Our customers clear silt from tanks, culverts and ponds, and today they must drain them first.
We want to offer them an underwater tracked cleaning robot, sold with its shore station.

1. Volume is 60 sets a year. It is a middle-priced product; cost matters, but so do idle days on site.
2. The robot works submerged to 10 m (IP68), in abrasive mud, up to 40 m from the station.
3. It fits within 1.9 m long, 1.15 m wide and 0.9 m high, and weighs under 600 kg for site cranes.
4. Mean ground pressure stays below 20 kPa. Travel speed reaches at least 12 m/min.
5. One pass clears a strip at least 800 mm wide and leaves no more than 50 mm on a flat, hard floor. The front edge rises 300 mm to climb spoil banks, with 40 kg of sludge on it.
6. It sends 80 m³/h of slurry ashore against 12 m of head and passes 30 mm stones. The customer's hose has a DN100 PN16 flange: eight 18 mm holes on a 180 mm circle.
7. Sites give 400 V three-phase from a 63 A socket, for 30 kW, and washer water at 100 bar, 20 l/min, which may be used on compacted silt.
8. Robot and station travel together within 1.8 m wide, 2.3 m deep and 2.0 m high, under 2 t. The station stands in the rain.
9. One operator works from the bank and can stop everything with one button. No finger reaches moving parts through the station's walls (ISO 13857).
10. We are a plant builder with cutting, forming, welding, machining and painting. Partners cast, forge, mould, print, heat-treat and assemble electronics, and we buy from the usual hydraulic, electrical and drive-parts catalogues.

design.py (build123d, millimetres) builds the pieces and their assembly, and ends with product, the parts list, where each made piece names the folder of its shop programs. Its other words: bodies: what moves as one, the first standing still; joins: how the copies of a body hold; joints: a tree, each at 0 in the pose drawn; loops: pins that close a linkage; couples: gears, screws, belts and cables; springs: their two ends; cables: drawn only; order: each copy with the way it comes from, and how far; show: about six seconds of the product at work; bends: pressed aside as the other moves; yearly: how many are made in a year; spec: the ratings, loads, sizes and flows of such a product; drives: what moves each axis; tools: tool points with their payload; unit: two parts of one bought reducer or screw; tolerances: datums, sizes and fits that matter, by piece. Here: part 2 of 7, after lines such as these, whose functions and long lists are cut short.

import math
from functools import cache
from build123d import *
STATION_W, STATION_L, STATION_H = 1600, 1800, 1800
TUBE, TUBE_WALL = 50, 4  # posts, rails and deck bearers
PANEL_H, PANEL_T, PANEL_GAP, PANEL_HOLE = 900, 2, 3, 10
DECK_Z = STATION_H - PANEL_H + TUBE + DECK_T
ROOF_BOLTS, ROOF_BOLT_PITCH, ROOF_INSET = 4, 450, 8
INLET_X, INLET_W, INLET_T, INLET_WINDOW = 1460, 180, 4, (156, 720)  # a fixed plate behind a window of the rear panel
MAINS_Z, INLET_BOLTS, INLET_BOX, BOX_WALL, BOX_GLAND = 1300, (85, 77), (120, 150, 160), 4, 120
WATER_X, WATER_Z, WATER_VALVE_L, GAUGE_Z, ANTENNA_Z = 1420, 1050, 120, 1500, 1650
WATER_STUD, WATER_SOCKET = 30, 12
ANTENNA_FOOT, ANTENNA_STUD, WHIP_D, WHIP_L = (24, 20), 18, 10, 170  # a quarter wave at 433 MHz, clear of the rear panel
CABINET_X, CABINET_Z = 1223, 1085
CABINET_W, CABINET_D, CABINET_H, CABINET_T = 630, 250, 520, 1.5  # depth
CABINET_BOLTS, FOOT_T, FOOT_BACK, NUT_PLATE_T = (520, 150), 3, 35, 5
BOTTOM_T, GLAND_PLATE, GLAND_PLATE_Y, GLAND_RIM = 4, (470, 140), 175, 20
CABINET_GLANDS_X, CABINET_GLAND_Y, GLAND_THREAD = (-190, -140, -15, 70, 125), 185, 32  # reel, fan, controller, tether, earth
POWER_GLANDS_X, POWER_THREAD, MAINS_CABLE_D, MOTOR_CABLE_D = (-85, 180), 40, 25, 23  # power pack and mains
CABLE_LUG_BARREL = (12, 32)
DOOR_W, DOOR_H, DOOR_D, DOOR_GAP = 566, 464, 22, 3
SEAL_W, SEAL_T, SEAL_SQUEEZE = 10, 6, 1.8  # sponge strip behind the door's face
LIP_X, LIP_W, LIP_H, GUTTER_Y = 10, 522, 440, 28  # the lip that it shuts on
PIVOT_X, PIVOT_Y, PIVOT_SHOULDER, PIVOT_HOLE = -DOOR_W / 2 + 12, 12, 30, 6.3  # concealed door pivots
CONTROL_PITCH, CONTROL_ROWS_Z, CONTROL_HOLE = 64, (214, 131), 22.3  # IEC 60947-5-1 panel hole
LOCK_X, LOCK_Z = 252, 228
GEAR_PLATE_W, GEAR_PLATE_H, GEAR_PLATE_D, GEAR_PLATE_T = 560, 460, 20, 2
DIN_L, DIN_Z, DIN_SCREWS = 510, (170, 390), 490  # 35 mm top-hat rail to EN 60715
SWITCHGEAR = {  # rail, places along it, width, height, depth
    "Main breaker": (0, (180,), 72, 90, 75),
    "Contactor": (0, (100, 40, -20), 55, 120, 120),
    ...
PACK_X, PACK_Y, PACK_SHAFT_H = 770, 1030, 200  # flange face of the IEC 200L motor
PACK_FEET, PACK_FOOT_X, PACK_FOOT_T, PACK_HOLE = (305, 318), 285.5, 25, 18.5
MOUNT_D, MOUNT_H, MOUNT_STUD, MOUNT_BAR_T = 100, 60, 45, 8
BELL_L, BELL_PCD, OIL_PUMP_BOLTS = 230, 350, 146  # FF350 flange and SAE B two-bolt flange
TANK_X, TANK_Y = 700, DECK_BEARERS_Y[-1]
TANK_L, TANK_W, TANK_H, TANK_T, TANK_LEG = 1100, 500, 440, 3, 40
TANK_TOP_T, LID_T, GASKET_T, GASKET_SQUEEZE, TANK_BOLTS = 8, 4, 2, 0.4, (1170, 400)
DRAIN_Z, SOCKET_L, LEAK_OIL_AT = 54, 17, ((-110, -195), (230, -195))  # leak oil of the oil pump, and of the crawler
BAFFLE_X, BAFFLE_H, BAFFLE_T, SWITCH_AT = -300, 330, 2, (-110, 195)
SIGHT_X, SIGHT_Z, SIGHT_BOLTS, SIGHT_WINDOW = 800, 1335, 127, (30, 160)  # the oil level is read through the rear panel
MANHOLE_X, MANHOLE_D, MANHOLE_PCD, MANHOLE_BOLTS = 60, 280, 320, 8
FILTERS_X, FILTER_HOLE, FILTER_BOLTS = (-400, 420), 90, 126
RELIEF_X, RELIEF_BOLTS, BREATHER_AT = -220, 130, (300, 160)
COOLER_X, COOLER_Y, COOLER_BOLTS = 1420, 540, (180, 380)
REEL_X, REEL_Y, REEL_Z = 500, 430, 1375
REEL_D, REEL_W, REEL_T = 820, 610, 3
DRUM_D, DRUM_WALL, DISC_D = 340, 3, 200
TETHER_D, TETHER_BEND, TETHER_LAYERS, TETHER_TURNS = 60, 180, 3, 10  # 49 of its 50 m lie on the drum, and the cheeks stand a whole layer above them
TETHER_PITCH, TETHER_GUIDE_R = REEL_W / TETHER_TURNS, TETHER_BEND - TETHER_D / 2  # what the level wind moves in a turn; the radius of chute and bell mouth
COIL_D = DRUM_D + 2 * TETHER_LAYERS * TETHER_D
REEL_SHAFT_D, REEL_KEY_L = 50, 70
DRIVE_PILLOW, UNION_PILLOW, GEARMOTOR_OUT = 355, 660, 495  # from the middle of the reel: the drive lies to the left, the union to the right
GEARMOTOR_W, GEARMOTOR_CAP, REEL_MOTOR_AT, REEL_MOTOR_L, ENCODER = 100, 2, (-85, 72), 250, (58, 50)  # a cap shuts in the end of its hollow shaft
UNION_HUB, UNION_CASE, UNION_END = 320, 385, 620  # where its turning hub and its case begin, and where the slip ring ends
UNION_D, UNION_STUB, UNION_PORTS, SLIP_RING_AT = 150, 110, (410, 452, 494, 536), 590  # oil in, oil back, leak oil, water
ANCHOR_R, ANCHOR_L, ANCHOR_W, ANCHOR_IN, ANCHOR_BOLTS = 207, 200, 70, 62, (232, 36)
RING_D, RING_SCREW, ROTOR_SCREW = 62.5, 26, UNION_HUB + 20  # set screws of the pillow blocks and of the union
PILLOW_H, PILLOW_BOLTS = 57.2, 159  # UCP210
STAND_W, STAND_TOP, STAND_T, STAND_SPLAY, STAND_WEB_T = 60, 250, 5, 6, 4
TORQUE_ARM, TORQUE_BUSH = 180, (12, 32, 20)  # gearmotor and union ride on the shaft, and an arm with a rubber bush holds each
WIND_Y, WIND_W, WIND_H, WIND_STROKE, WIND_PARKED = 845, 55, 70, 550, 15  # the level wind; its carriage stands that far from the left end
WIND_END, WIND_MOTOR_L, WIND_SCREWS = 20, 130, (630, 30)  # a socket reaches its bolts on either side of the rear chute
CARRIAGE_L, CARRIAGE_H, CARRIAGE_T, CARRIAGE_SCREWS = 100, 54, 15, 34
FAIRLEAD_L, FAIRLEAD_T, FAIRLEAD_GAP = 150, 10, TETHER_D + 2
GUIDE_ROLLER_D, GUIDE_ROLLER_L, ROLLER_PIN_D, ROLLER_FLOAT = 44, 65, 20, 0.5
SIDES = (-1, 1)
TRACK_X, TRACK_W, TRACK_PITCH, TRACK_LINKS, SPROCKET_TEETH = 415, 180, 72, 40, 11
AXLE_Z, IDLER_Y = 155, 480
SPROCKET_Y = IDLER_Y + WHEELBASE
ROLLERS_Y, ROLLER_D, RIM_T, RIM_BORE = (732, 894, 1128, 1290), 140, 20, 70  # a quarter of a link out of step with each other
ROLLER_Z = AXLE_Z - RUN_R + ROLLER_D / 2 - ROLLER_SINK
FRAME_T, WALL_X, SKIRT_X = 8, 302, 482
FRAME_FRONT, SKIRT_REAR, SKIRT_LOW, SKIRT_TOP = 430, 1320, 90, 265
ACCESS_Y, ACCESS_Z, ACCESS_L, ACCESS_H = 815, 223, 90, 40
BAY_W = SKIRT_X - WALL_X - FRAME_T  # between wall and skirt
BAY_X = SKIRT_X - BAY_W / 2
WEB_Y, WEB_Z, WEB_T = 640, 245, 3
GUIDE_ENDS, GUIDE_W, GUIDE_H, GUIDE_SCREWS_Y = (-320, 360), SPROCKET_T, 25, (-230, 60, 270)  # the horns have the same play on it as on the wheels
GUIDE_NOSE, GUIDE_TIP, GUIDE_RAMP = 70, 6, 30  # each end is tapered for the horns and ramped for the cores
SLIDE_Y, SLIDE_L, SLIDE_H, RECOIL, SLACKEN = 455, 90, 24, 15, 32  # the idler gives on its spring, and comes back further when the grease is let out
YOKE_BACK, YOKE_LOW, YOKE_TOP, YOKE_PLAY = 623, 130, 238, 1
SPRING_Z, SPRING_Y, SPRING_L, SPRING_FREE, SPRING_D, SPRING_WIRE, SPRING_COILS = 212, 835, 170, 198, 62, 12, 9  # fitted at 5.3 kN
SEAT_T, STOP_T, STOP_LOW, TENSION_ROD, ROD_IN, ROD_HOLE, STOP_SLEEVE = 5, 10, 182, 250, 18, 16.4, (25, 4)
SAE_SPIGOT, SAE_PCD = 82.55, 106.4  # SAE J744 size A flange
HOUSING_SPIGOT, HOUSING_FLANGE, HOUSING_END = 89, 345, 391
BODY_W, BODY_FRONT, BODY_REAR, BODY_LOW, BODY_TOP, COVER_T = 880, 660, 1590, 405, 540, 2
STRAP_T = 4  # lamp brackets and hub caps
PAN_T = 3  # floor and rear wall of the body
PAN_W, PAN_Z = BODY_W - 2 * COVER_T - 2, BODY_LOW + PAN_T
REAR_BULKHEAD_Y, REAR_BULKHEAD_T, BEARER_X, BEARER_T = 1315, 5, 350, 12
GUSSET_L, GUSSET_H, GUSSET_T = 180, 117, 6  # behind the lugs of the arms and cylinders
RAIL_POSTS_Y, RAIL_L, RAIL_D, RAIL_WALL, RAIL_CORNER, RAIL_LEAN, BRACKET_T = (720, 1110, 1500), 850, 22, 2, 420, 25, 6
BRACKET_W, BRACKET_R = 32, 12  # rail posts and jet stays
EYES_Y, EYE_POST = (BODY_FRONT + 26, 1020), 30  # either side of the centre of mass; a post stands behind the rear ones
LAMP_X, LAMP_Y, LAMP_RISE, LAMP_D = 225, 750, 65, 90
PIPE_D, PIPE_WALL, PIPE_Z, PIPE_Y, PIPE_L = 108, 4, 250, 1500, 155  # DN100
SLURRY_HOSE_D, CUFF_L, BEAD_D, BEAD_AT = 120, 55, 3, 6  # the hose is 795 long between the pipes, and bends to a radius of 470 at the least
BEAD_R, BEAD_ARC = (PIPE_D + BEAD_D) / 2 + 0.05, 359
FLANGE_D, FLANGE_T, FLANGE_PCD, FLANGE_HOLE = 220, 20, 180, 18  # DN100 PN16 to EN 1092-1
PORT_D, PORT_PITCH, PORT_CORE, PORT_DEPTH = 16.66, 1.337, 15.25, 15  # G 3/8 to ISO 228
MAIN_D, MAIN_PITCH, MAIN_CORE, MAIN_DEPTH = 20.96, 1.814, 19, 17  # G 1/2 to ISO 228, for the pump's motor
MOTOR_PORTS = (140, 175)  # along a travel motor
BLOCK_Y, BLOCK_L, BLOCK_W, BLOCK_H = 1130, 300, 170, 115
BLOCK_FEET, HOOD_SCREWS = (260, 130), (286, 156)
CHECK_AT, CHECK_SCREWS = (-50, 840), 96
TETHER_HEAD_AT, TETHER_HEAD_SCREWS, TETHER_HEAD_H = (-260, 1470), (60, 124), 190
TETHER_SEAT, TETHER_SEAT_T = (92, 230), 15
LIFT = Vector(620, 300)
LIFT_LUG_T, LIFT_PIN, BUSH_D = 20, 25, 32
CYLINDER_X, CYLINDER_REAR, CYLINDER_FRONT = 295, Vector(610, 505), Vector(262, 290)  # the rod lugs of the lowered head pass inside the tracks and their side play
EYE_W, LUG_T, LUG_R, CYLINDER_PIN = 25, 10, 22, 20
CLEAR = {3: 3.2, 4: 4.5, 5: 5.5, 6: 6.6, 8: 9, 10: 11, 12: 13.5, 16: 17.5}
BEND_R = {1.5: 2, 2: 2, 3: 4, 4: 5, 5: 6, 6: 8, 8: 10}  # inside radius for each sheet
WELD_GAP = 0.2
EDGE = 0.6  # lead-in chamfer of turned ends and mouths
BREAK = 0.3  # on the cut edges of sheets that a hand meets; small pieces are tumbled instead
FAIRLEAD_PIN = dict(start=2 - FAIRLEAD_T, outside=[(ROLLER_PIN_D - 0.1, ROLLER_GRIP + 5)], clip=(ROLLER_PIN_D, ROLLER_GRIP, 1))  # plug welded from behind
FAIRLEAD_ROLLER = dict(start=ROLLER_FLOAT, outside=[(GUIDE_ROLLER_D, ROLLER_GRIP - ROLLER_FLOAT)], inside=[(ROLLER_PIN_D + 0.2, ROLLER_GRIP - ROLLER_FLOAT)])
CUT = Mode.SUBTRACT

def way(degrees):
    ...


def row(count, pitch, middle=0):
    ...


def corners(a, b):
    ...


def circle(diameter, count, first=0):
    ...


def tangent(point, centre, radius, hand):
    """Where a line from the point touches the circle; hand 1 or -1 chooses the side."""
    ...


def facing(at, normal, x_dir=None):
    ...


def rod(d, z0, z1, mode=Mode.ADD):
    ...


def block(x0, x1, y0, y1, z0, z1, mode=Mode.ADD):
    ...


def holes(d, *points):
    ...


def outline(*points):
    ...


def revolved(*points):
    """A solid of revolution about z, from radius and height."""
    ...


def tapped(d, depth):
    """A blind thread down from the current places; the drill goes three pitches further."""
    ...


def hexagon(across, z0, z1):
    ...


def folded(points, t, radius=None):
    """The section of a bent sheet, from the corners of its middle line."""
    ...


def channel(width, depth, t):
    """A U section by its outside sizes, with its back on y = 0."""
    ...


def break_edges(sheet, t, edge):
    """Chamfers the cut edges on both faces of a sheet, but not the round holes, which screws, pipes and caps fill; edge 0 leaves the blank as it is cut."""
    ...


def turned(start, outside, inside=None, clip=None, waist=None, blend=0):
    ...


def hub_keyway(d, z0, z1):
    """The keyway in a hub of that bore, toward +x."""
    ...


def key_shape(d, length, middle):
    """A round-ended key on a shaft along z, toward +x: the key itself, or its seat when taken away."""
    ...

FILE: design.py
ROOF_HOLES = [(a, b) for a in row(ROOF_BOLTS, ROOF_BOLT_PITCH) for b in row(2, STATION_L - TUBE)] + [(b, a) for a in row(ROOF_BOLTS, ROOF_BOLT_PITCH) for b in row(2, STATION_W - TUBE)]


def make_roof(edge=BREAK):
    with BuildPart() as roof:
        with BuildSketch():
            RectangleRounded(STATION_W - 2 * ROOF_INSET, STATION_L - 2 * ROOF_INSET, 2)
            with GridLocations(STATION_W - TUBE, STATION_L - TUBE, 2, 2):
                Rectangle(TUBE - 2 * TUBE_WALL, TUBE - 2 * TUBE_WALL, mode=CUT)  # the lifting eyes stand here
            holes(PANEL_HOLE, *ROOF_HOLES)
        extrude(amount=PANEL_T)
        split(bisect_by=Plane.XZ)  # one of two halves
        break_edges(roof, PANEL_T, edge)
    return roof.part


# ================================================================ control cabinet: origin at the foot of its front, y inward
CABINET_FEET = [(x, CABINET_D / 2 + y) for x, y in corners(*CABINET_BOLTS)]
CONTROLS = [(x, z) for z in CONTROL_ROWS_Z for x in row(5, CONTROL_PITCH)]
GLAND_PLATE_HOLES = [(x, y) for x in row(3, (GLAND_PLATE[0] - GLAND_RIM) / 2) for y in row(2, GLAND_PLATE[1] - GLAND_RIM, GLAND_PLATE_Y)]
GEAR_Y = CABINET_D - CABINET_T - GEAR_PLATE_D


def make_cabinet_foot():
    height = CABINET_Z - DECK_Z
    with BuildPart() as foot:
        extrude(Plane.XZ * Pos(-FOOT_BACK, height / 2) * Rot(0, 0, -90) * channel(height, 55, FOOT_T), CABINET_D / 2 - 20, both=True)
        with Locations(*[(0, y, height) for y in row(2, CABINET_BOLTS[1])]):
            rod(CLEAR[8], -FOOT_T, 0, CUT)
    return foot.part


def make_cabinet_shell():
    with BuildPart() as shell:
        extrude(Pos(0, CABINET_D) * Rot(0, 0, 180) * channel(CABINET_W, CABINET_D, CABINET_T), CABINET_H, dir=(0, 0, 1))
    return shell.part


def cabinet_plan():
    with BuildSketch() as plan:
        Rectangle(CABINET_W - 2 * CABINET_T, CABINET_D - CABINET_T, align=(Align.CENTER, Align.MIN))
        fillet(plan.vertices().group_by(Axis.Y)[-1], BEND_R[CABINET_T] + 0.5)
    return plan.sketch


def make_cabinet_top():
    with BuildPart() as top:
        with BuildSketch():
            add(cabinet_plan())
            holes(PIVOT_HOLE, (PIVOT_X, PIVOT_Y))
        extrude(amount=CABINET_T)
    return top.part


def make_cabinet_bottom():
    with BuildPart() as bottom:
        with BuildSketch():
            add(cabinet_plan())
            holes(CLEAR[8], *CABINET_FEET)
            holes(4, *GLAND_PLATE_HOLES)
            holes(PIVOT_HOLE, (PIVOT_X, PIVOT_Y))
            holes(8, *[(x, GUTTER_Y / 2) for x in row(3, 200)])  # the gutter drains here
            with Locations((0, GLAND_PLATE_Y)):
                RectangleRounded(*[size - 2 * GLAND_RIM for size in GLAND_PLATE], 6, mode=CUT)
        extrude(amount=BOTTOM_T)
    return bottom.part


def make_gland_plate():
    with BuildPart() as plate:
        with BuildSketch():
            with Locations((0, GLAND_PLATE_Y)):
                RectangleRounded(*GLAND_PLATE, 4)
            holes(CLEAR[4], *GLAND_PLATE_HOLES)
            holes(GLAND_THREAD + 0.5, *[(x, CABINET_GLAND_Y) for x in CABINET_GLANDS_X])
            holes(POWER_THREAD + 0.5, *[(x, CABINET_GLAND_Y) for x in POWER_GLANDS_X])
        extrude(amount=CABINET_T)
    return plate.part


def make_cabinet_front(edge=BREAK):
    with BuildPart() as front:
        with BuildSketch():
            RectangleRounded(CABINET_W, CABINET_H, 1)
            RectangleRounded(DOOR_W + 2 * DOOR_GAP, DOOR_H + 2 * DOOR_GAP, 2, mode=CUT)
        extrude(amount=CABINET_T)
        break_edges(front, CABINET_T, edge)
    return front.part


def make_door_gutter():
    """Closes the cabinet behind the door's flanges; it is drawn about the middle of the front."""
    with BuildPart() as plate:
        with BuildSketch():
            with Locations((0, BOTTOM_T - CABINET_H / 2)):
                Rectangle(CABINET_W - 2 * CABINET_T, CABINET_H - BOTTOM_T - CABINET_T, align=(Align.CENTER, Align.MIN))
            with Locations((LIP_X, 0)):
                RectangleRounded(LIP_W - CABINET_T, LIP_H - CABINET_T, BEND_R[CABINET_T], mode=CUT)
        extrude(amount=CABINET_T)
    return plate.part


def make_door_lip():
    """One of two halves; it stands forward from the gutter and presses into the seal."""
    with BuildPart() as lip:
        extrude(Pos(0, -(LIP_H + CABINET_T) / 2) * channel(LIP_W + CABINET_T, (LIP_H + CABINET_T) / 2, CABINET_T), GUTTER_Y - SEAL_T + SEAL_SQUEEZE, dir=(0, 0, 1))
    return lip.part


def make_door_seal():
    with BuildPart() as seal:
        with BuildSketch():
            RectangleRounded(LIP_W + SEAL_W, LIP_H + SEAL_W, SEAL_W - 2)
            Rectangle(LIP_W - SEAL_W, LIP_H - SEAL_W, mode=CUT)
        extrude(amount=SEAL_T)
    return seal.part


def make_door_lug():
    with BuildPart() as lug:
        with BuildSketch():
            Rectangle(30, 2 * PIVOT_Y)
            Circle(PIVOT_HOLE / 2, mode=CUT)
        extrude(amount=NUT_PLATE_T)
    return lug.part


def make_cabinet_door():
    """Lies face down; all four edges are folded in, and the top and bottom ones carry the pivots."""
    relief = BEND_R[CABINET_T] + CABINET_T
    with BuildPart() as door:
        extrude(Plane.YZ * channel(DOOR_H, DOOR_D, CABINET_T), DOOR_W / 2 - relief, both=True)
        extrude(Plane.XZ * channel(DOOR_W, DOOR_D, CABINET_T), DOOR_H / 2 - relief, both=True)
        with BuildSketch():
            with Locations(*[(x, CABINET_H / 2 - z) for x, z in CONTROLS]):
                Circle(CONTROL_HOLE / 2)
            with Locations((LOCK_X, CABINET_H / 2 - LOCK_Z)):
                Circle(19.2 / 2)
        extrude(amount=CABINET_T, mode=CUT)
        with Locations(facing((PIVOT_X, 0, PIVOT_Y + CABINET_T), (0, 1, 0))):
            rod(PIVOT_HOLE, -DOOR_H / 2, DOOR_H / 2, CUT)
    return door.part


def make_gear_plate():
    with BuildPart() as plate:
        extrude(Plane.YZ * channel(GEAR_PLATE_H, GEAR_PLATE_D, GEAR_PLATE_T), GEAR_PLATE_W / 2, both=True)
        with Locations(*[(x, CABINET_H / 2 - z) for x in row(2, DIN_SCREWS, LIP_X) for z in DIN_Z]):
            rod(CLEAR[5], 0, GEAR_PLATE_T, CUT)
    return plate.part


def make_nut_plate():
    with BuildPart() as plate:
        with BuildSketch():
            Rectangle(20, 20)
            Circle(5 / 2, mode=CUT)
        extrude(amount=NUT_PLATE_T)
    return plate.part


def make_din_rail():
    with BuildPart() as hat:
        block(-DIN_L / 2, DIN_L / 2, -13.5, 13.5, 0, 7.5)
        block(-DIN_L / 2, DIN_L / 2, -17.5, 17.5, 6.5, 7.5)
        block(-DIN_L / 2, DIN_L / 2, -12.5, 12.5, 1, 7.5, CUT)
        with GridLocations(DIN_SCREWS, 0, 2, 1):
            rod(CLEAR[5], 0, 1, CUT)
    return hat.part


def make_switchgear(name):
    """A rail-mounted unit with its terminal shoulders and the clip behind it."""
    w, h, d = SWITCHGEAR[name][2:]
    with BuildPart() as unit:
        block(-w / 2, w / 2, -h / 2, h / 2, 3, d - 18)
        block(-w / 2, w / 2, -h / 4, h / 4, d - 18, d)
        block(-w / 2, w / 2, -17.6, 17.6, 6.4, 7.5, CUT)
        block(-w / 2, w / 2, -16.9, 16.9, 3, 6.4, CUT)
        with Locations((0, 0, d - 18)), GridLocations(17, 0.75 * h, int(w // 18), 2):
            rod(7, -5, 0, CUT)
    return unit.part


def make_control_body():
    """Bezel, legend holder and barrel of a 22 mm lamp, selector or button."""
    with BuildPart() as body:
        add(revolved((0, -18), (11, -18), (11, 0), (15, 0), (15, 8), (13.5, 10), (12, 10), (12, 2), (0, 2)))
        block(-13, 13, 10, 31, 0, 1.5)
    return body.part


def make_control_block():
    with BuildPart() as contacts:
        rod(29, -18, -CABINET_T)
        block(-15, 15, -20, 20, -50, -18)
        rod(22, -18, 0, CUT)
    return contacts.part


def make_control_cap():
    with BuildPart() as cap:
        rod(24, 2, 13)
        fillet(cap.edges().sort_by(Axis.Z)[-1], 2)
    return cap.part


def make_selector_knob():
    with BuildPart() as knob:
        rod(24, 2, 12)
        with BuildSketch(Plane.XY.offset(12)):
            SlotOverall(30, 9, rotation=50)
        extrude(amount=13)
    return knob.part


def make_lock_barrel():
    with BuildPart() as barrel:
        add(revolved((6.55, -16), (9.5, -16), (9.5, 0), (11.5, 0), (11.5, 1.5), (10, 2.5), (6.55, 2.5)))
    return barrel.part


def make_lock_nut():
    with BuildPart() as nut:
        add(hexagon(22, -CABINET_T - 3, -CABINET_T))
        rod(19, -5, 0, CUT)
    return nut.part


def make_lock_plug():
    with BuildPart() as plug:
        rod(13, -16.2, 2.5)
        block(-3.5, 3.5, -3.5, 3.5, -18.1, -16.2)
        rod(5, -18.2, -9, CUT)
        block(-0.9, 0.9, -4, 4, -8, 2.5, CUT)
    return plug.part


def make_lock_tongue():
    """Cranked inward, past the lip, to catch behind the gutter."""
    catch = -GUTTER_Y - 2 * CABINET_T - 0.1
    with BuildPart() as tongue:
        block(-8, 14, -8, 8, -18.2, -16.2)
        block(12, 14, -8, 8, catch - 3, -18.2)
        block(14, 36, -8, 8, catch - 3, catch - 2.5)
        for z, length, width in ((catch - 2.5, 22, 16), (catch, 18, 3)):  # ramps that draw the door in
            with BuildSketch(Plane.XY.offset(z)), Locations((14, 0)):
                Rectangle(length, width, align=(Align.MIN, Align.CENTER))
        loft()
        block(-3.55, 3.55, -3.55, 3.55, -18.2, -16.2, CUT)
    return tongue.part


def make_pivot_screw():
    with BuildPart() as screw:
        add(revolved((0, -PIVOT_SHOULDER), (3, -PIVOT_SHOULDER), (3, 0), (5, 0), (5, 4.5), (0, 4.5)))
        rod(5, -PIVOT_SHOULDER - 9.5, 0)
        add(hexagon(3, 2, 4.5), mode=CUT)
    return screw.part


def make_earth_stud():
    with BuildPart() as stud:
        rod(9, 0, 1)
        rod(8, 1, 20)
    return stud.part


def make_cable_lug():
    """It passes over the stud's flange and lies on bare steel; the wire leaves along x."""
    with BuildPart() as lug:
        with BuildSketch():
            Circle(9)
            Rectangle(14, 6, align=(Align.MIN, Align.CENTER))
            Circle(10.5 / 2, mode=CUT)
        extrude(amount=2)
        with Locations(facing((0, 0, 5), (1, 0, 0))):
            rod(9.5, *CABLE_LUG_BARREL)
            rod(7.2, CABLE_LUG_BARREL[0] + 1, CABLE_LUG_BARREL[1], CUT)
    return lug.part


def make_gland(thread, bore, length):
    with BuildPart() as gland:
        rod(thread, -length, 0)
        add(hexagon(thread + 4, 0, 6))
        add(revolved((0, 6), (thread / 2 + 1, 6), (thread / 2 + 1, 18), (thread / 2 - 2, 24), (0, 24)))
        rod(bore, -length, 24, CUT)
    return gland.part


def make_gland_nut(thread):
    with BuildPart() as nut:
        add(hexagon(thread + 4, -CABINET_T - 4, -CABINET_T))
        rod(thread, -6, 0, CUT)
    return nut.part


def make_mains_inlet():
    with BuildPart() as inlet:
        with BuildSketch():
            RectangleRounded(110, 106, 10)
            holes(CLEAR[6], *corners(*INLET_BOLTS))
        extrude(amount=10)
        add(revolved((0, -40), (34, -40), (34, 10), (38, 10), (38, 85), (35, 85), (35, 20), (0, 20)))
        with PolarLocations(18, 5):
            rod(8, 20, 70)
    return inlet.part


INLET_GLAND = facing((0, -INLET_BOX[1] / 2, -BOX_GLAND), (0, -1, 0))


def make_inlet_box():
    """Shuts in the inlet's terminals; the inlet's screws draw its rim and seal against the plate."""
    w, h, depth = INLET_BOX
    with BuildPart() as box:
        with BuildSketch():
            RectangleRounded(w, h, 10)
        extrude(amount=-depth)
        with BuildSketch():
            RectangleRounded(w - 2 * BOX_WALL, h - 2 * BOX_WALL, 6)
            with GridLocations(w, h, 2, 2):
                RectangleRounded(w - INLET_BOLTS[0] + 16, h - INLET_BOLTS[1] + 16, 8, mode=CUT)
        extrude(amount=BOX_WALL - depth, mode=CUT)
        with Locations(*corners(*INLET_BOLTS)):
            rod(6, -14, 0, CUT)
        with Locations(INLET_GLAND):
            rod(POWER_THREAD + 12, -10, -1)
            rod(POWER_THREAD, -10, 0, CUT)
    return box.part


def make_water_valve():
    """Screws onto the back of the water inlet, until the seal in its socket seats on the end of the stud."""
    with BuildPart() as valve:
        block(-25, 25, -25, 25, 30 - WATER_VALVE_L, -14)
        rod(22, -WATER_VALVE_L, -14)
        with Locations(facing((0, 25, -55), (0, 1, 0))):
            rod(40, 0, 60)  # coil
        rod(GLAND_THREAD, INLET_T - WATER_STUD, INLET_T - WATER_STUD + WATER_SOCKET, CUT)
        rod(10, -WATER_VALVE_L, -14, CUT)
    return valve.part


def make_pressure_gauge():
    with BuildPart() as gauge:
        add(revolved((0, -25), (6, -25), (6, 0), (31.5, 0), (31.5, 24), (34, 24), (34, 30), (30, 30), (30, 28), (0, 28)))
    return gauge.part


def make_antenna():
    """A rubber whip that stands out from the inlet plate, which is its ground plane; the coaxial cable plugs into its stud."""
    with BuildPart() as antenna:
        rod(WHIP_D, 0, ANTENNA_FOOT[1] + WHIP_L)
        fillet(antenna.edges().sort_by(Axis.Z)[-1], 4)
        rod(ANTENNA_FOOT[0], 0, ANTENNA_FOOT[1])
        rod(12, -ANTENNA_STUD, 0)
    return antenna.part


# ================================================================ power pack: z along the shaft from the motor's flange, y up
PACK_FOOT_HOLES = [facing((x, -PACK_SHAFT_H, -PACK_FOOT_X + z), (0, 1, 0)) for z, x in corners(*PACK_FEET)]


def make_pack_motor():
    with BuildPart() as motor:
        add(revolved((0, -670), (150, -670), (195, -630), (195, -490), (165, -490), (165, -70), (130, -45), (130, -20), (200, -20), (200, 0), (150, 0), (150, 5), (27.55, 5),
                     (27.55, -60), (100, -60), (100, -440), (0, -440)))
        with PolarLocations(175, 19, start_angle=-45, angular_range=270, endpoint=True):
            block(-12, 18, -2.5, 2.5, -490, -70)
        block(-100, 100, 160, 290, -290, -90)  # terminal box
        for side in SIDES:
            block(side * 145 - 50, side * 145 + 50, -PACK_SHAFT_H, PACK_FOOT_T - PACK_SHAFT_H, -470, -100)
            block(side * 105 - 10, side * 105 + 10, -PACK_SHAFT_H, -110, -470, -100)
        with Locations(*PACK_FOOT_HOLES):
            rod(PACK_HOLE, 0, PACK_FOOT_T, CUT)
        with Locations(*circle(BELL_PCD, 4, 45)):
            rod(PACK_HOLE, -20, 0, CUT)
    return motor.part


def make_pack_rotor():
    with BuildPart() as rotor:
        rod(199, -439.5, -60.5)
        rod(55, -61, 110)
        add(key_shape(55, 90, 58))
    return rotor.part


def make_bell_housing():
    with BuildPart() as bell:
        add(revolved((150.05, 0), (200, 0), (200, 16), (156, 16), (95, BELL_L - 20), (95, BELL_L), (50.85, BELL_L), (50.85, BELL_L - 20), (86, BELL_L - 20), (146, 16), (150.05, 6)))
        with Locations(*circle(BELL_PCD, 4, 45)):
            rod(CLEAR[16], 0, 16, CUT)
        with Locations(*circle(OIL_PUMP_BOLTS, 2)):
            rod(12, BELL_L - 20, BELL_L, CUT)
    return bell.part


def make_pack_coupling():
    with BuildPart() as coupling:
        add(revolved((27.5, 12), (46, 12), (46, 100), (60, 100), (60, 160), (35, 160), (35, 208), (12.5, 208), (12.5, 150), (0, 150), (0, 110), (27.5, 110)))
        hub_keyway(55, 12, 110)
        hub_keyway(25, 150, 208)
    return coupling.part


def make_oil_pump():
    with BuildPart() as pump:
        with BuildSketch():
            SlotOverall(176, 40)
            Circle(62)
            holes(CLEAR[12], *circle(OIL_PUMP_BOLTS, 2))
        extrude(amount=14)
        rod(101.6, -9, 0)  # SAE B spigot
        with BuildSketch(Plane.XY.offset(14)):
            RectangleRounded(112, 140, 30)
        extrude(amount=240)
        for z, d in ((70, 52), (190, 34)):  # suction and pressure stubs
            with Locations(facing((0, 70, z), (0, 1, 0))):
                rod(d, 0, 40)
        with Locations(facing((-56, 35, 30), (-1, 0, 0))):  # leak oil
            rod(22, -5, 25)
        block(-25, 25, -105, -70, 150, 240)  # pressure compensator
        rod(25.1, -9, 30, CUT)
        rod(50.2, 30, 220, CUT)
    return pump.part


def make_oil_pump_shaft():
    with BuildPart() as shaft:
        rod(25, -65, 31)
        rod(50, 30.1, 219.9)
        add(key_shape(25, 36, -44))
    return shaft.part


def make_motor_mount():
    with BuildPart() as mount:
        rod(MOUNT_D, 0, MOUNT_H)
        rod(16, -MOUNT_STUD, MOUNT_H + MOUNT_STUD)
    return mount.part


# ================================================================ oil tank and cooler: origin on the deck
TANK_RIM = TANK_LEG + TANK_H
FILTER_HOLES = [(x, y) for x in FILTERS_X for y in row(2, FILTER_BOLTS)]
RELIEF_HOLES = [(RELIEF_X, y) for y in row(2, RELIEF_BOLTS)]
MANHOLE_HOLES = circle(MANHOLE_PCD, MANHOLE_BOLTS)


def make_tank_shell():
    with BuildPart() as shell:
        extrude(Plane.YZ * channel(TANK_W, TANK_H, TANK_T), TANK_L / 2, both=True)
        with Locations(*[facing((SIGHT_X - TANK_X, TANK_W / 2, z), (0, 1, 0)) for z in row(2, SIGHT_BOLTS, SIGHT_Z - DECK_Z - TANK_LEG)]):
            rod(CLEAR[12], -TANK_T, 0, CUT)
    return shell.part


def make_tank_baffle():
    """Parts the suction from the returns; the oil passes over it and through its cut corners."""
    half = TANK_W / 2 - TANK_T
    with BuildPart() as baffle:
        extrude(outline((50 - half, 0), (half - 50, 0), (half, 50), (half, BAFFLE_H), (-half, BAFFLE_H), (-half, 50)), BAFFLE_T)
    return baffle.part


def make_tank_end():
    with BuildPart() as end:
        extrude(Plane.XZ * folded([(TANK_T / 2, TANK_RIM + TANK_TOP_T + 6), (TANK_T / 2, TANK_T / 2), (55, TANK_T / 2)], TANK_T), TANK_W / 2 + 6, both=True)
        with Locations(*[((TANK_BOLTS[0] - TANK_L) / 2, y) for y in row(2, TANK_BOLTS[1])]):
            rod(CLEAR[10], 0, TANK_T, CUT)
        with Locations(facing((0, 0, DRAIN_Z), (1, 0, 0))):
            rod(MAIN_CORE, 0, TANK_T, CUT)
    return end.part


def make_tank_top():
    with BuildPart() as top:
        with BuildSketch():
            Rectangle(TANK_L, TANK_W)
            holes(FILTER_HOLE, *[(x, 0) for x in FILTERS_X])
            holes(8, *FILTER_HOLES, *RELIEF_HOLES)
            holes(30, (RELIEF_X, 0))
            holes(PORT_D, BREATHER_AT, SWITCH_AT, *LEAK_OIL_AT)
            with Locations((MANHOLE_X, 0)):
                Circle(MANHOLE_D / 2, mode=CUT)
                holes(8, *MANHOLE_HOLES)
        extrude(amount=TANK_TOP_T)
    return top.part


def make_tank_lid():
    with BuildPart() as lid:
        with BuildSketch():
            Circle(MANHOLE_PCD / 2 + 18)
            holes(CLEAR[8], *MANHOLE_HOLES)
        extrude(amount=LID_T)
    return lid.part


def make_tank_gasket():
    with BuildPart() as gasket:
        with BuildSketch():
            Circle(MANHOLE_PCD / 2 + 18)
            Circle(MANHOLE_D / 2, mode=CUT)
            holes(CLEAR[8], *MANHOLE_HOLES)
        extrude(amount=GASKET_T)
    return gasket.part


def make_filter(stub, reach):
    with BuildPart() as head:
        with BuildSketch():
            SlotOverall(FILTER_BOLTS + 24, 28, rotation=90)
            Circle(54)
            holes(CLEAR[8], *circle(FILTER_BOLTS, 2, 90))
        extrude(amount=10)
        add(revolved((0, -300), (20, -300), (43, -240), (43, 0), (50, 0), (50, 70), (20, 82), (20, 94), (0, 94)))
        with Locations(facing((0, 0, 40), (-1, 0, 0))):
            rod(stub, 0, reach)
    return head.part


def make_relief_block():
    with BuildPart() as valve:
        block(-40, 40, -78, 78, 0, 10)
        block(-40, 40, -52, 52, 10, 90)
        rod(26, -250, 0)  # its own return pipe
        rod(40, 90, 160)  # unloading coil
        with Locations(*[facing((x, -52, 50), (0, -1, 0)) for x in row(2, 52)]):
            rod(28, 0, 35)
        with Locations(facing((40, 0, 70), (1, 0, 0))):
            rod(14, 0, 20)  # test point
        with Locations(*circle(RELIEF_BOLTS, 2, 90)):
            rod(CLEAR[8], 0, 10, CUT)
    return valve.part


def make_breather():
    with BuildPart() as breather:
        add(revolved((0, -10), (PORT_D / 2, -10), (PORT_D / 2, 0), (14, 0), (14, 14), (35, 18), (35, 55), (28, 62), (0, 62)))
    return breather.part


def make_level_switch():
    """Its float hangs 40 mm under the oil's level."""
    with BuildPart() as switch:
        add(revolved((0, -160), (4, -160), (4, -130), (7, -130), (7, -100), (4, -100), (4, -10), (PORT_D / 2, -10), (PORT_D / 2, 0), (0, 0)))
        add(hexagon(24, 0, 12))
        rod(30, 12, 50)
    return switch.part


def make_sight_gauge():
    with BuildPart() as gauge:
        with BuildSketch():
            RectangleRounded(34, SIGHT_BOLTS + 38, 8)
        extrude(amount=24)
        block(-9, 9, 18 - SIGHT_BOLTS / 2, SIGHT_BOLTS / 2 - 18, 21, 24, CUT)
        with GridLocations(0, SIGHT_BOLTS, 1, 2):
            rod(12, -18, 0)
            rod(5, -18, 12, CUT)
    return gauge.part


def make_cooler():
    """The core faces +x, the fan behind it blows out through the side panel."""
    with BuildPart() as cooler:
        block(0, 65, -215, 215, 30, 480)
        with Locations(*[(65, 0, z) for z in row(18, 20, 255)]):
            block(-8, 0, -190, 190, -5, 5, CUT)
        with Locations(facing((0, 0, 255), (-1, 0, 0))):
            rod(380, 0, 60)
            rod(360, 40, 60, CUT)
            rod(120, 40, 130)
            rod(16, 130, 145)  # cable gland
            rod(10.5, 130, 145, CUT)
        with GridLocations(0, COOLER_BOLTS[1], 1, 2):
            block(-105, 105, -20, 20, 0, 4)
            block(0, 35, -20, 20, 4, 30)
        with Locations(*[(32, y, 480) for y in row(2, 300)]):
            rod(40, 0, 35)
        with Locations(*corners(*COOLER_BOLTS)):
            rod(CLEAR[10], 0, 4, CUT)
    return cooler.part


# ================================================================ tether reel: z along its axis from the middle, y up
STAND_H = REEL_Z - PILLOW_H - DECK_Z
STAND_LEG = way(STAND_SPLAY - 90)
STAND_KNEE = Vector(STAND_TOP / 2, STAND_H - STAND_T / 2)
TORQUE_Z = REEL_Z - TORQUE_ARM - DECK_Z
CHEEK_OUT, REEL_KEY = REEL_W / 2 + REEL_T, 48 - GEARMOTOR_OUT
ANCHOR_HOLES = [(x, ANCHOR_R + y) for x, y in corners(*ANCHOR_BOLTS)]
HUB_FACE = -75  # where the lines end on the union's hub


def down_the_leg(height):
    """The point at that height on the middle line of a stand's leg."""
    return STAND_KNEE + STAND_LEG * (STAND_KNEE.Y - height) / -STAND_LEG.Y


def make_reel_stand():
    knee, foot = STAND_KNEE, down_the_leg(STAND_T / 2 * STAND_LEG.X)
    with BuildPart() as stand:
        extrude(Plane.YZ * folded([(-foot.X, foot.Y), (-knee.X, knee.Y), knee, foot], STAND_T), STAND_W / 2, both=True)
        with Locations(*[(0, y, STAND_H) for y in row(2, PILLOW_BOLTS)]):
            rod(CLEAR[16], -STAND_T, 0, CUT)
    return stand.part


def make_stand_web():
    """Fills a stand between its legs, and takes a torque arm."""
    top, inward = STAND_H - STAND_T, Vector(STAND_T / 2 / STAND_LEG.Y, 0)
    side = [down_the_leg(0) + inward, down_the_leg(top - 10) + inward, down_the_leg(top) + inward - Vector(10, 0)]
    with BuildPart() as web:
        with BuildSketch():
            add(outline(*side, *[(-p.X, p.Y) for p in side[::-1]]))
            holes(CLEAR[12], (0, TORQUE_Z))
            holes(150, (0, 115))
        extrude(amount=STAND_WEB_T)
    return web.part


def make_reel_drum():
    with BuildPart() as drum:
        rod(DRUM_D, -REEL_W / 2, REEL_W / 2)
        rod(DRUM_D - 2 * DRUM_WALL, -REEL_W / 2, REEL_W / 2, CUT)
    return drum.part


def make_reel_disc():
    """Doubles a cheek round the shaft."""
    with BuildPart() as disc:
        with BuildSketch():
            Circle(DISC_D / 2)
            Circle(REEL_SHAFT_D / 2 + WELD_GAP, mode=CUT)
        extrude(amount=STAND_T)
    return disc.part


def reel_cheek(carries_anchor):
    with BuildPart() as cheek:
        with BuildSketch():
            Circle(REEL_D / 2)
            Circle(REEL_SHAFT_D / 2 + WELD_GAP, mode=CUT)
            holes(10, (0, 20 - DRUM_D / 2))  # the drum drains here
            if carries_anchor:
                with Locations((0, ANCHOR_R)):
                    RectangleRounded(ANCHOR_L + 2, ANCHOR_W + 2, 6, mode=CUT)
                holes(CLEAR[8], *ANCHOR_HOLES)
        extrude(amount=REEL_T)
    return cheek.part


def make_reel_cheek():
    return reel_cheek(False)


def make_anchor_cheek():
    return reel_cheek(True)


def make_reel_shaft():
    with BuildPart() as shaft:
        rod(REEL_SHAFT_D, 4 - GEARMOTOR_OUT, UNION_PILLOW + 36)
        add(key_shape(REEL_SHAFT_D, REEL_KEY_L, REEL_KEY), mode=CUT)
    return shaft.part

def make_tether_coil():
    turns = row(TETHER_TURNS, TETHER_PITCH)
    with BuildPart() as coil:
        with BuildSketch(Plane.XZ):
            with Locations((DRUM_D / 2, 0)):
                Rectangle((COIL_D - DRUM_D - TETHER_D) / 2, REEL_W, align=(Align.MIN, Align.CENTER))
            with Locations(*[((COIL_D - TETHER_D) / 2, z) for z in turns]):
                Circle(TETHER_D / 2)
        revolve(axis=Axis.Z)
        block(-ANCHOR_BOLTS[0] / 2 - 10, ANCHOR_BOLTS[0] / 2 + 10, 0, ANCHOR_R + ANCHOR_W / 2, REEL_W / 2 - ANCHOR_IN, REEL_W / 2, CUT)  # the first turn begins at the anchor
    return coil.part


def make_tether_anchor():
    """Grips the tether's strength member in the first turn, and brings its five lines out through the cheek."""
    with BuildPart() as anchor:
        with BuildSketch(Plane.XY.offset(REEL_W / 2 - ANCHOR_IN)), Locations((0, ANCHOR_R)):
            RectangleRounded(ANCHOR_L, ANCHOR_W, 6)
        extrude(amount=UNION_CASE - 2 - REEL_W / 2 + ANCHOR_IN)
        with BuildSketch(Plane.XY.offset(CHEEK_OUT)):
            with Locations((0, ANCHOR_R)):
                RectangleRounded(ANCHOR_BOLTS[0] + 24, ANCHOR_W + 16, 8)
            holes(8, *ANCHOR_HOLES)
        extrude(amount=10)
    return anchor.part


def make_pillow_block():
    with BuildPart() as housing:
        block(-103, 103, -PILLOW_H, 21 - PILLOW_H, -30, 30)
        rod(113, -19, 19)
        block(-50, 50, -PILLOW_H, -10, -19, 19)
        rod(RING_D + 0.1, -30, 30, CUT)
        with Locations(*[facing((x, -PILLOW_H, 0), (0, 1, 0)) for x in row(2, PILLOW_BOLTS)]):
            rod(CLEAR[16], 0, 21, CUT)
    return housing.part


def make_pillow_ring():
    with BuildPart() as ring:
        rod(RING_D, -19, 32.6)
        rod(REEL_SHAFT_D, -19, 32.6, CUT)
        with Locations(facing((0, 0, RING_SCREW), (0, 1, 0))):
            rod(8, 0, RING_D, CUT)
    return ring.part


def torque_arm(z0, z1):
    """Reaches down to the eye for a rubber bush, which begins at z0."""
    block(-25, 25, -TORQUE_ARM, -55, *sorted((z1, z1 + math.copysign(6, z0 - z1))))
    with Locations((0, -TORQUE_ARM)):
        rod(50, *sorted((z0, z1)))
        rod(TORQUE_BUSH[1], *sorted((z0, z1)), CUT)


def make_union_case():
    """Four ring grooves side by side round the shaft, and the slip ring behind them."""
    with BuildPart() as case:
        rod(UNION_D, UNION_CASE + 0.5, UNION_PORTS[-1] + 29)
        rod(UNION_D - 10, UNION_PORTS[-1] + 29, UNION_END)
        torque_arm(UNION_PILLOW - STAND_W / 2 - 2, UNION_PILLOW - STAND_W / 2 - TORQUE_BUSH[2] + 2)
        for z, toward, d in zip(UNION_PORTS, ((0, 1, 0), (0, 1, 0), (1, 0, 0), (1, 0, 0)), (34, 34, 24, 24)):
            with Locations(facing((0, 0, z), toward)):
                rod(d, 0, UNION_STUB)
        with Locations(facing((0, 0, SLIP_RING_AT), (-1, 0, 0))):
            rod(24, 0, UNION_STUB - 20)  # cable gland
        rod(100.1, UNION_CASE, UNION_END - 10, CUT)
        rod(REEL_SHAFT_D + 4, UNION_CASE, UNION_END, CUT)
    return case.part


def make_union_rotor():
    with BuildPart() as rotor:
        rod(130, UNION_HUB, UNION_CASE)
        block(HUB_FACE, 0, -108, -28, UNION_HUB, UNION_CASE)
        rod(100, UNION_CASE, UNION_END - 10.1)
        rod(REEL_SHAFT_D, UNION_HUB, UNION_END, CUT)
        with Locations(facing((0, 0, ROTOR_SCREW), (0, 1, 0))):
            rod(8, 0, UNION_D, CUT)
    return rotor.part


GEARMOTOR_FACE = GEARMOTOR_OUT - GEARMOTOR_W
REEL_MOTOR = facing((*REEL_MOTOR_AT, GEARMOTOR_FACE + GEARMOTOR_W / 2), (-1, 0, 0), (0, 1, 0))


def make_gearmotor():
    with BuildPart() as case:
        with BuildSketch(Plane.XY.offset(GEARMOTOR_FACE)):
            with Locations((0, 18)):
                RectangleRounded(170, 205, 30)
        extrude(amount=GEARMOTOR_W)
        torque_arm(DRIVE_PILLOW + STAND_W / 2 + 2, DRIVE_PILLOW + STAND_W / 2 + TORQUE_BUSH[2] - 2)
        with Locations(REEL_MOTOR):
            rod(90, -10, 40)
            rod(104, 40, REEL_MOTOR_L)  # motor and brake
            rod(ENCODER[0], REEL_MOTOR_L, REEL_MOTOR_L + ENCODER[1])
        rod(70.2, GEARMOTOR_FACE, GEARMOTOR_OUT - GEARMOTOR_CAP, CUT)
        rod(140.2, GEARMOTOR_FACE + 34, GEARMOTOR_FACE + 66, CUT)
    return case.part


def make_gearmotor_hub():
    with BuildPart() as hub:
        rod(70, GEARMOTOR_FACE, GEARMOTOR_OUT - GEARMOTOR_CAP - 2)
        rod(140, GEARMOTOR_FACE + 34.1, GEARMOTOR_FACE + 65.9)
        rod(REEL_SHAFT_D, GEARMOTOR_FACE, GEARMOTOR_OUT, CUT)
        with Locations(Rot(0, 0, 180)):
            hub_keyway(REEL_SHAFT_D, GEARMOTOR_FACE, GEARMOTOR_OUT)
    return hub.part


# ================================================================ level wind: x along the drum, y up from the middle of its height, z forward from its face
WIND_HALF = (WIND_STROKE + CARRIAGE_L) / 2
CARRIAGE_HOLES = corners(CARRIAGE_SCREWS, CARRIAGE_SCREWS)
FAIRLEAD_PINS = [(x, 0) for x in row(2, FAIRLEAD_GAP + GUIDE_ROLLER_D)]
WIND_SOLE = [facing((x, -WIND_H / 2, z - WIND_W / 2), (0, -1, 0)) for x, z in corners(*WIND_SCREWS)]


def wind_runner(half, play=0, mode=Mode.ADD):
    """The part of the carriage that runs inside the profile."""
    block(-half, half, -5 - play, 5 + play, -8, 1, mode)
    block(-half, half, -17 - play, 17 + play, -30 - play, -8 + play, mode)


def make_level_wind():
    """A closed profile with the ball screw inside; its end blocks stop the carriage, and the motor stands to the left."""
    end = WIND_HALF + WIND_END
    with BuildPart() as axis:
        with BuildSketch(Plane.YZ), Locations((0, -WIND_W / 2)):
            RectangleRounded(WIND_H, WIND_W, 3)
        extrude(amount=end, both=True)
        with GridLocations(2 * WIND_HALF + WIND_END, 0, 2, 1):
            block(-WIND_END / 2, WIND_END / 2, -CARRIAGE_H / 2, CARRIAGE_H / 2, 0, CARRIAGE_T - 3)
        with Locations(facing((-end, 0, -WIND_W / 2), (-1, 0, 0))):
            rod(WIND_W - 3, 0, WIND_MOTOR_L)
        wind_runner(WIND_HALF, 0.05, CUT)
        with Locations(*WIND_SOLE):
            rod(8, -15, 0, CUT)
    return axis.part


def make_wind_carriage():
    with BuildPart() as carriage:
        block(-CARRIAGE_L / 2, CARRIAGE_L / 2, -CARRIAGE_H / 2, CARRIAGE_H / 2, 0.5, CARRIAGE_T)
        wind_runner(CARRIAGE_L / 2)
        with Locations(*CARRIAGE_HOLES):
            rod(8, CARRIAGE_T - 12, CARRIAGE_T, CUT)
    return carriage.part


def make_fairlead_plate():
    """Carries a roller on each side of the tether."""
    with BuildPart() as plate:
        with BuildSketch():
            RectangleRounded(FAIRLEAD_L, CARRIAGE_H, 10)
            holes(CLEAR[8], *CARRIAGE_HOLES)
            holes(ROLLER_PIN_D + WELD_GAP, *FAIRLEAD_PINS)
        extrude(amount=FAIRLEAD_T)
    return plate.part


def make_fairlead_pin():
    return turned(**FAIRLEAD_PIN)


def make_fairlead_roller():
    return turned(**FAIRLEAD_ROLLER)


# ================================================================ chassis: side plates are drawn in y and z, cross plates in x and z
def idler_slot():
    with Locations((FRAME_FRONT, AXLE_Z)):
        Rectangle(SLIDE_Y + SLIDE_L + RECOIL + SLACKEN - FRAME_FRONT, SLIDE_H + YOKE_PLAY, align=(Align.MIN, Align.CENTER), mode=CUT)


def make_side_wall(edge=BREAK):
    low = AXLE_Z - 75
    with BuildPart() as wall:
        with BuildSketch() as face:
            add(outline((FRAME_FRONT, low), (BODY_REAR - 35, low), (BODY_REAR, low + 35), (BODY_REAR, BODY_LOW), (BODY_FRONT, BODY_LOW), (BODY_FRONT, SKIRT_TOP),
                        (FRAME_FRONT + 40, SKIRT_TOP), (FRAME_FRONT, SKIRT_TOP - 40)))
            fillet(face.vertices().filter_by(lambda v: v.Y < BODY_LOW), 4)
            idler_slot()
            with Locations(*[(y, 320) for y in row(2, 310, (BODY_FRONT + REAR_BULKHEAD_Y) / 2)]):
                SlotOverall(270, 100, mode=CUT)  # sludge drains here
            with Locations(*[(y, 182) for y in row(2, 330, SPRING_Y + SPRING_L + STOP_T / 2)]):
                SlotOverall(230, 85, mode=CUT)
            holes(CLEAR[10], *[(y, ROLLER_Z) for y in ROLLERS_Y])
            with Locations((SPROCKET_Y, AXLE_Z)):
                Circle(HOUSING_SPIGOT / 2 + 0.25, mode=CUT)
                with PolarLocations(SAE_PCD / 2 - 6, 4, 45):
                    SlotCenterToCenter(12, CLEAR[12], mode=CUT)
        extrude(amount=FRAME_T)
        break_edges(wall, FRAME_T, edge)
    return wall.part


def skirt(outer_z, edge):
    with BuildPart() as plate:
        with BuildSketch() as face:
            add(outline((FRAME_FRONT, SKIRT_LOW), (SKIRT_REAR, SKIRT_LOW), (SKIRT_REAR, SKIRT_TOP), (FRAME_FRONT + 40, SKIRT_TOP), (FRAME_FRONT, SKIRT_TOP - 40)))
            fillet(face.vertices(), 4)
            idler_slot()
            with Locations((ACCESS_Y, ACCESS_Z)):
                RectangleRounded(ACCESS_L, ACCESS_H, 4, mode=CUT)  # a grease gun reaches the tensioner's nipple here
        extrude(amount=FRAME_T)
        break_edges(plate, FRAME_T, edge)
        with Locations(*[facing((y, ROLLER_Z, outer_z), (0, 0, 1 if outer_z else -1)) for y in ROLLERS_Y]):
            CounterSinkHole(CLEAR[10] / 2, 22.4 / 2, FRAME_T + 1, 90)  # ISO 10642 M10
    return plate.part


def make_left_skirt(edge=BREAK):
    return skirt(0, edge)


def make_right_skirt(edge=BREAK):
    return skirt(FRAME_T, edge)


def make_track_web():
    with BuildPart() as web:
        with BuildSketch():
            Rectangle(BAY_W, SKIRT_REAR - WEB_Y)
            holes(CLEAR[6], *[(x, y) for x in row(2, 2 * (TRACK_X - BAY_X)) for y in GUIDE_SCREWS_Y])  # one row serves each side
        extrude(amount=WEB_T)
    return web.part


def make_spring_stop():
    with BuildPart() as stop:
        with BuildSketch():
            with Locations((0, STOP_LOW)):
                Rectangle(BAY_W, WEB_Z - STOP_LOW, align=(Align.CENTER, Align.MIN))
            holes(ROD_HOLE, (0, SPRING_Z))
        extrude(amount=STOP_T)
    return stop.part


def guide_plan():
    front, rear = GUIDE_ENDS
    side = [(GUIDE_TIP / 2, front), (GUIDE_W / 2, front + GUIDE_NOSE), (GUIDE_W / 2, rear - GUIDE_NOSE), (GUIDE_TIP / 2, rear)]
    return outline(*side, *[(-x, y) for x, y in side[::-1]])


def make_track_guide():
    (front, rear), ramp = GUIDE_ENDS, GUIDE_H / math.tan(math.radians(GUIDE_RAMP))
    with BuildPart() as guide:
        extrude(guide_plan(), GUIDE_H)
        extrude(Plane.YZ * outline((front, 0), (rear, 0), (rear - ramp, GUIDE_H), (front + ramp, GUIDE_H)), GUIDE_W, both=True, mode=Mode.INTERSECT)
        with Locations(*[facing((0, y, 0), (0, 0, -1)) for y in GUIDE_SCREWS_Y]):
            tapped(6, 16)
    return guide.part


def body_section():
    with BuildSketch() as section:
        with Locations((0, BODY_LOW)):
            Rectangle(PAN_W, BODY_TOP - COVER_T - BODY_LOW, align=(Align.CENTER, Align.MIN))
        fillet(section.vertices().group_by(Axis.Y)[-1], BEND_R[COVER_T])
    return section.sketch


def make_front_bulkhead(edge=BREAK):
    with BuildPart() as bulkhead:
        with BuildSketch():
            add(body_section())
            with Locations((0, BODY_LOW)):
                Rectangle(2 * WALL_X, 205, align=(Align.CENTER, Align.MAX))
            with Locations((0, 375)):
                RectangleRounded(370, 300, 40, align=(Align.CENTER, Align.MAX), mode=CUT)  # the pump's bend swings here
            with Locations((0, 440)):
                RectangleRounded(480, 200, 30, align=(Align.CENTER, Align.MIN), mode=CUT)  # hoses to the head
        extrude(amount=FRAME_T)
        break_edges(bulkhead, FRAME_T, edge)
    return bulkhead.part


def make_rear_bulkhead():
    with BuildPart() as bulkhead:
        with BuildSketch():
            with Locations((0, BODY_LOW)):
                Rectangle(2 * WALL_X, 285, align=(Align.CENTER, Align.MAX))
            with Locations((0, PIPE_Z + 5)):
                RectangleRounded(400, 200, 60, mode=CUT)  # the slurry hose moves in here
        extrude(amount=REAR_BULKHEAD_T)
    return bulkhead.part


def make_tail_plate(edge=BREAK):
    """Ties the side walls together behind the final drives, and carries the discharge pipe."""
    with BuildPart() as plate:
        with BuildSketch():
            with Locations((0, BODY_LOW)):
                Rectangle(2 * WALL_X, 290, align=(Align.CENTER, Align.MAX))
            holes(PIPE_D + 2 * WELD_GAP, (0, PIPE_Z))
            with Locations(*[(x, 290) for x in row(2, 380)]):
                RectangleRounded(130, 140, 40, mode=CUT)
        extrude(amount=FRAME_T)
        break_edges(plate, FRAME_T, edge)
    return plate.part


PAN_FRONT, PAN_REAR, BEARER_LOW = BODY_FRONT + FRAME_T, BODY_REAR - PAN_T, BODY_TOP - COVER_T - BEARER_T
BLOCK_HOLES = [(x, BLOCK_Y + y) for x, y in corners(*BLOCK_FEET)]
CHECK_HOLES = [(CHECK_AT[0] + x, CHECK_AT[1]) for x in row(2, CHECK_SCREWS)]
TETHER_HEAD_HOLES = [(TETHER_HEAD_AT[0] + x, TETHER_HEAD_AT[1] + y) for x, y in corners(*TETHER_HEAD_SCREWS)]


def make_body_floor():
    with BuildPart() as floor:
        with BuildSketch():
            with Locations((0, PAN_FRONT)):
                Rectangle(PAN_W, PAN_REAR - PAN_FRONT, align=(Align.CENTER, Align.MIN))
            holes(CLEAR[8], *BLOCK_HOLES, *CHECK_HOLES, *TETHER_HEAD_HOLES)
            with Locations(*[(side * (WALL_X - sum(MOTOR_PORTS) / 2), SPROCKET_Y - 15) for side in SIDES]):
                RectangleRounded(80, 80, 20, mode=CUT)  # hoses to the travel motors
            holes(30, *[(x, y) for x in row(2, 760) for y in (PAN_FRONT + 60, PAN_REAR - 60)])  # the body floods and drains
        extrude(amount=PAN_T)
    return floor.part


def make_tether_seat():
    """Under the floor, in the corner of the side wall and the rear bulkhead."""
    with BuildPart() as seat:
        with BuildSketch():
            with Locations((-WALL_X, REAR_BULKHEAD_Y + REAR_BULKHEAD_T)):
                Rectangle(*TETHER_SEAT, align=Align.MIN)
            holes(8, *TETHER_HEAD_HOLES)
        extrude(amount=TETHER_SEAT_T)
    return seat.part


def make_gusset():
    with BuildPart() as gusset:
        extrude(outline((0, 0), (GUSSET_L, 0), (GUSSET_L, 10), (20, GUSSET_H), (0, GUSSET_H)), GUSSET_T)
    return gusset.part


def make_eye_post():
    """Takes the pull of a rear eye from the cover bearer down to the side wall."""
    with BuildPart() as post:
        extrude(outline((WALL_X - 10, PAN_Z), (BEARER_X, PAN_Z), (BEARER_X + 20, BEARER_LOW), (BEARER_X - 20, BEARER_LOW)), GUSSET_T)
    return post.part


def make_body_end(edge=BREAK):
    with BuildPart() as end:
        extrude(body_section(), PAN_T)
        break_edges(end, PAN_T, edge)
    return end.part


def make_cover_bearer():
    with BuildPart() as bearer:
        with BuildSketch():
            with Locations((0, PAN_FRONT)):
                Rectangle(40, PAN_REAR - PAN_FRONT, align=(Align.CENTER, Align.MIN))
            holes(10, *[(0, y) for y in RAIL_POSTS_Y])
            holes(12, *[(0, y) for y in EYES_Y])
        extrude(amount=BEARER_T)
    return bearer.part


def make_body_cover(edge=BREAK):
    """Its origin is on the deck, in the middle of the front edge."""
    with BuildPart() as cover:
        extrude(Plane.XZ * Rot(0, 0, 180) * channel(BODY_W, BODY_TOP - BODY_LOW, COVER_T), BODY_REAR - BODY_FRONT, dir=(0, 1, 0))
        with BuildSketch():
            RectangleRounded(100, 110, 25)  # the pump's column leans back into this notch
            with Locations((0, -BODY_FRONT)):
                with Locations((0, BLOCK_Y - 105)):
                    RectangleRounded(BLOCK_L + 20, BLOCK_W + 230, 20)  # valve box and hoses
                for d, places in ((132, [TETHER_HEAD_AT]), (CLEAR[8], [(x, LAMP_Y) for x in row(2, 2 * LAMP_X)]),
                                  (CLEAR[10], [(x, y) for x in row(2, 2 * BEARER_X) for y in RAIL_POSTS_Y]), (CLEAR[12], [(x, y) for x in row(2, 2 * BEARER_X) for y in EYES_Y])):
                    with Locations(*places):
                        Circle(d / 2)
        extrude(amount=-COVER_T, mode=CUT)
        break_edges(cover, COVER_T, edge)
    return cover.part


def lug(eye, radius, low, high, bore, t):
    """A lug that stands forward from the front bulkhead, drawn about its eye."""
    a, b, middle = Vector(BODY_FRONT, low) - eye, Vector(BODY_FRONT, high) - eye, Vector()
    with BuildPart() as plate:
        with BuildSketch():
            with BuildLine():
                Polyline(tangent(a, middle, radius, -1), a, b, tangent(b, middle, radius, 1))
                ThreePointArc(tangent(b, middle, radius, 1), (-radius, 0), tangent(a, middle, radius, -1))
            make_face()
            Circle(bore / 2, mode=CUT)
        extrude(amount=t)
    return plate.part


def make_lift_lug():
    return lug(LIFT, 34, LIFT.Y - 60, LIFT.Y + 60, BUSH_D, LIFT_LUG_T)


def make_cylinder_lug():
    return lug(CYLINDER_REAR, LUG_R, CYLINDER_REAR.Y - 50, CYLINDER_REAR.Y + 28, CYLINDER_PIN, LUG_T)


def pipe(d, wall, length, start_mitre=0, end_mitre=0):
    """A tube along z from 0, whose ends may be mitred about y."""
    with BuildPart() as tube:
        rod(d, -d, length + d)
        rod(d - 2 * wall, -d, length + d, CUT)
        split(bisect_by=Plane.XY.rotated((0, -start_mitre, 0)), keep=Keep.TOP)
        split(bisect_by=Plane(Pos(0, 0, length) * Rot(0, -end_mitre, 0)), keep=Keep.BOTTOM)
    return tube.part


def make_discharge_pipe():
    return pipe(PIPE_D, PIPE_WALL, PIPE_L)


def make_discharge_flange():
    with BuildPart() as flange:
        with BuildSketch():
            Circle(FLANGE_D / 2)
            Circle(PIPE_D / 2 + WELD_GAP, mode=CUT)
            holes(FLANGE_HOLE, *circle(FLANGE_PCD, 8, 22.5))
        extrude(amount=FLANGE_T)
    return flange.part


def make_hose_bead():
    """A wire round the end of a pipe, which the clamped hose can't be drawn over."""
    with BuildPart() as bead:
        Torus(BEAD_R, BEAD_D / 2, major_angle=BEAD_ARC)
    return bead.part


def make_hose_cuff():
    """The end of the slurry hose, stretched over a pipe that begins at z = 0, and over its bead."""
    r, skin = PIPE_D / 2 - 0.4, SLURRY_HOSE_D / 2
    with BuildPart() as cuff:
        add(revolved(*[(wall + swell, z) for wall, order in ((r, 1), (skin, -1))
                       for swell, z in ((0, -10), (0, BEAD_AT - 6), (BEAD_D, BEAD_AT - 1), (BEAD_D, BEAD_AT + 1), (0, BEAD_AT + 6), (0, CUFF_L))[::order]]))
    return cuff.part


def make_hose_clamp():
    with BuildPart() as clamp:
        rod(SLURRY_HOSE_D + 1, 18, 43)
        block(-22, 22, PIPE_D / 2, PIPE_D / 2 + 20, 18, 43)  # its bolt
        rod(SLURRY_HOSE_D - 1.4, 18, 43, CUT)
    return clamp.part


RAIL_KNEE = Vector(RAIL_CORNER - BEARER_X, BRACKET_T / 2)
RAIL_AXIS = RAIL_KNEE + way(90 + RAIL_LEAN) * 58 + way(180 + RAIL_LEAN) * (RAIL_D + BRACKET_T) / 2


def make_rail_post():
    with BuildPart() as bracket:
        extrude(Plane.XZ * folded([(-16, BRACKET_T / 2), RAIL_KNEE, RAIL_KNEE + way(90 + RAIL_LEAN) * 78], BRACKET_T, BRACKET_R), BRACKET_W / 2, both=True)
        rod(CLEAR[10], 0, BRACKET_T, CUT)
    return bracket.part


def make_hand_rail():
    return pipe(RAIL_D, RAIL_WALL, RAIL_L)


def make_rail_plug():
    r, grip = RAIL_D / 2, RAIL_D / 2 - RAIL_WALL + 0.04
    with BuildPart() as plug:
        add(revolved((0, -12), (grip - EDGE, -12), (grip, -11), (grip, 0), (r, 0), (r, 2), (r - 2, 3.5), (0, 3.5)))
    return plug.part


def make_eye_bolt():
    with BuildPart() as eye:
        rod(12, -20.5, 0)
        rod(30, 0, 8)
        with Locations(Pos(0, 0, 26) * Rot(0, 90, 0)):
            Torus(21, 6)
    return eye.part


def make_lamp_bracket():
    with BuildPart() as bracket:
        extrude(Plane.XZ * channel(LAMP_D + 2 * STRAP_T, LAMP_RISE + 12, STRAP_T), 18, both=True)
        rod(CLEAR[8], 0, STRAP_T, CUT)
        with Locations(facing((0, 0, LAMP_RISE), (1, 0, 0))):
            rod(CLEAR[6], -LAMP_D, LAMP_D, CUT)
    return bracket.part


def make_lamp_body():
    """The beam points along z."""
    with BuildPart() as body:
        add(revolved((0, -50), (7, -50), (7, -36), (28, -36), (41, -18), (41, 32), (36, 32), (36, 28), (0, 28)))
        for side in SIDES:
            with Locations(facing((side * LAMP_D / 2, 0, 0), (side, 0, 0))):
                rod(18, -10, 0)
                rod(6, -11, 0, CUT)
    return body.part


def make_lamp_bezel():
    with BuildPart() as bezel:
        add(revolved((41, 22), (LAMP_D / 2, 22), (LAMP_D / 2, 34), (43, 36), (37, 36), (37, 32), (41, 32)))
    return bezel.part


def make_lamp_lenses():
    with BuildPart() as lenses:
        with Locations((0, 0), *circle(46, 6)):
            add(revolved((0, 28), (6.5, 28), (6.5, 31), (3.5, 33.5), (0, 34)))
        with PolarLocations(0, 3):
            block(-23, 23, -1, 1, 28, 28.5)
    return lenses.part
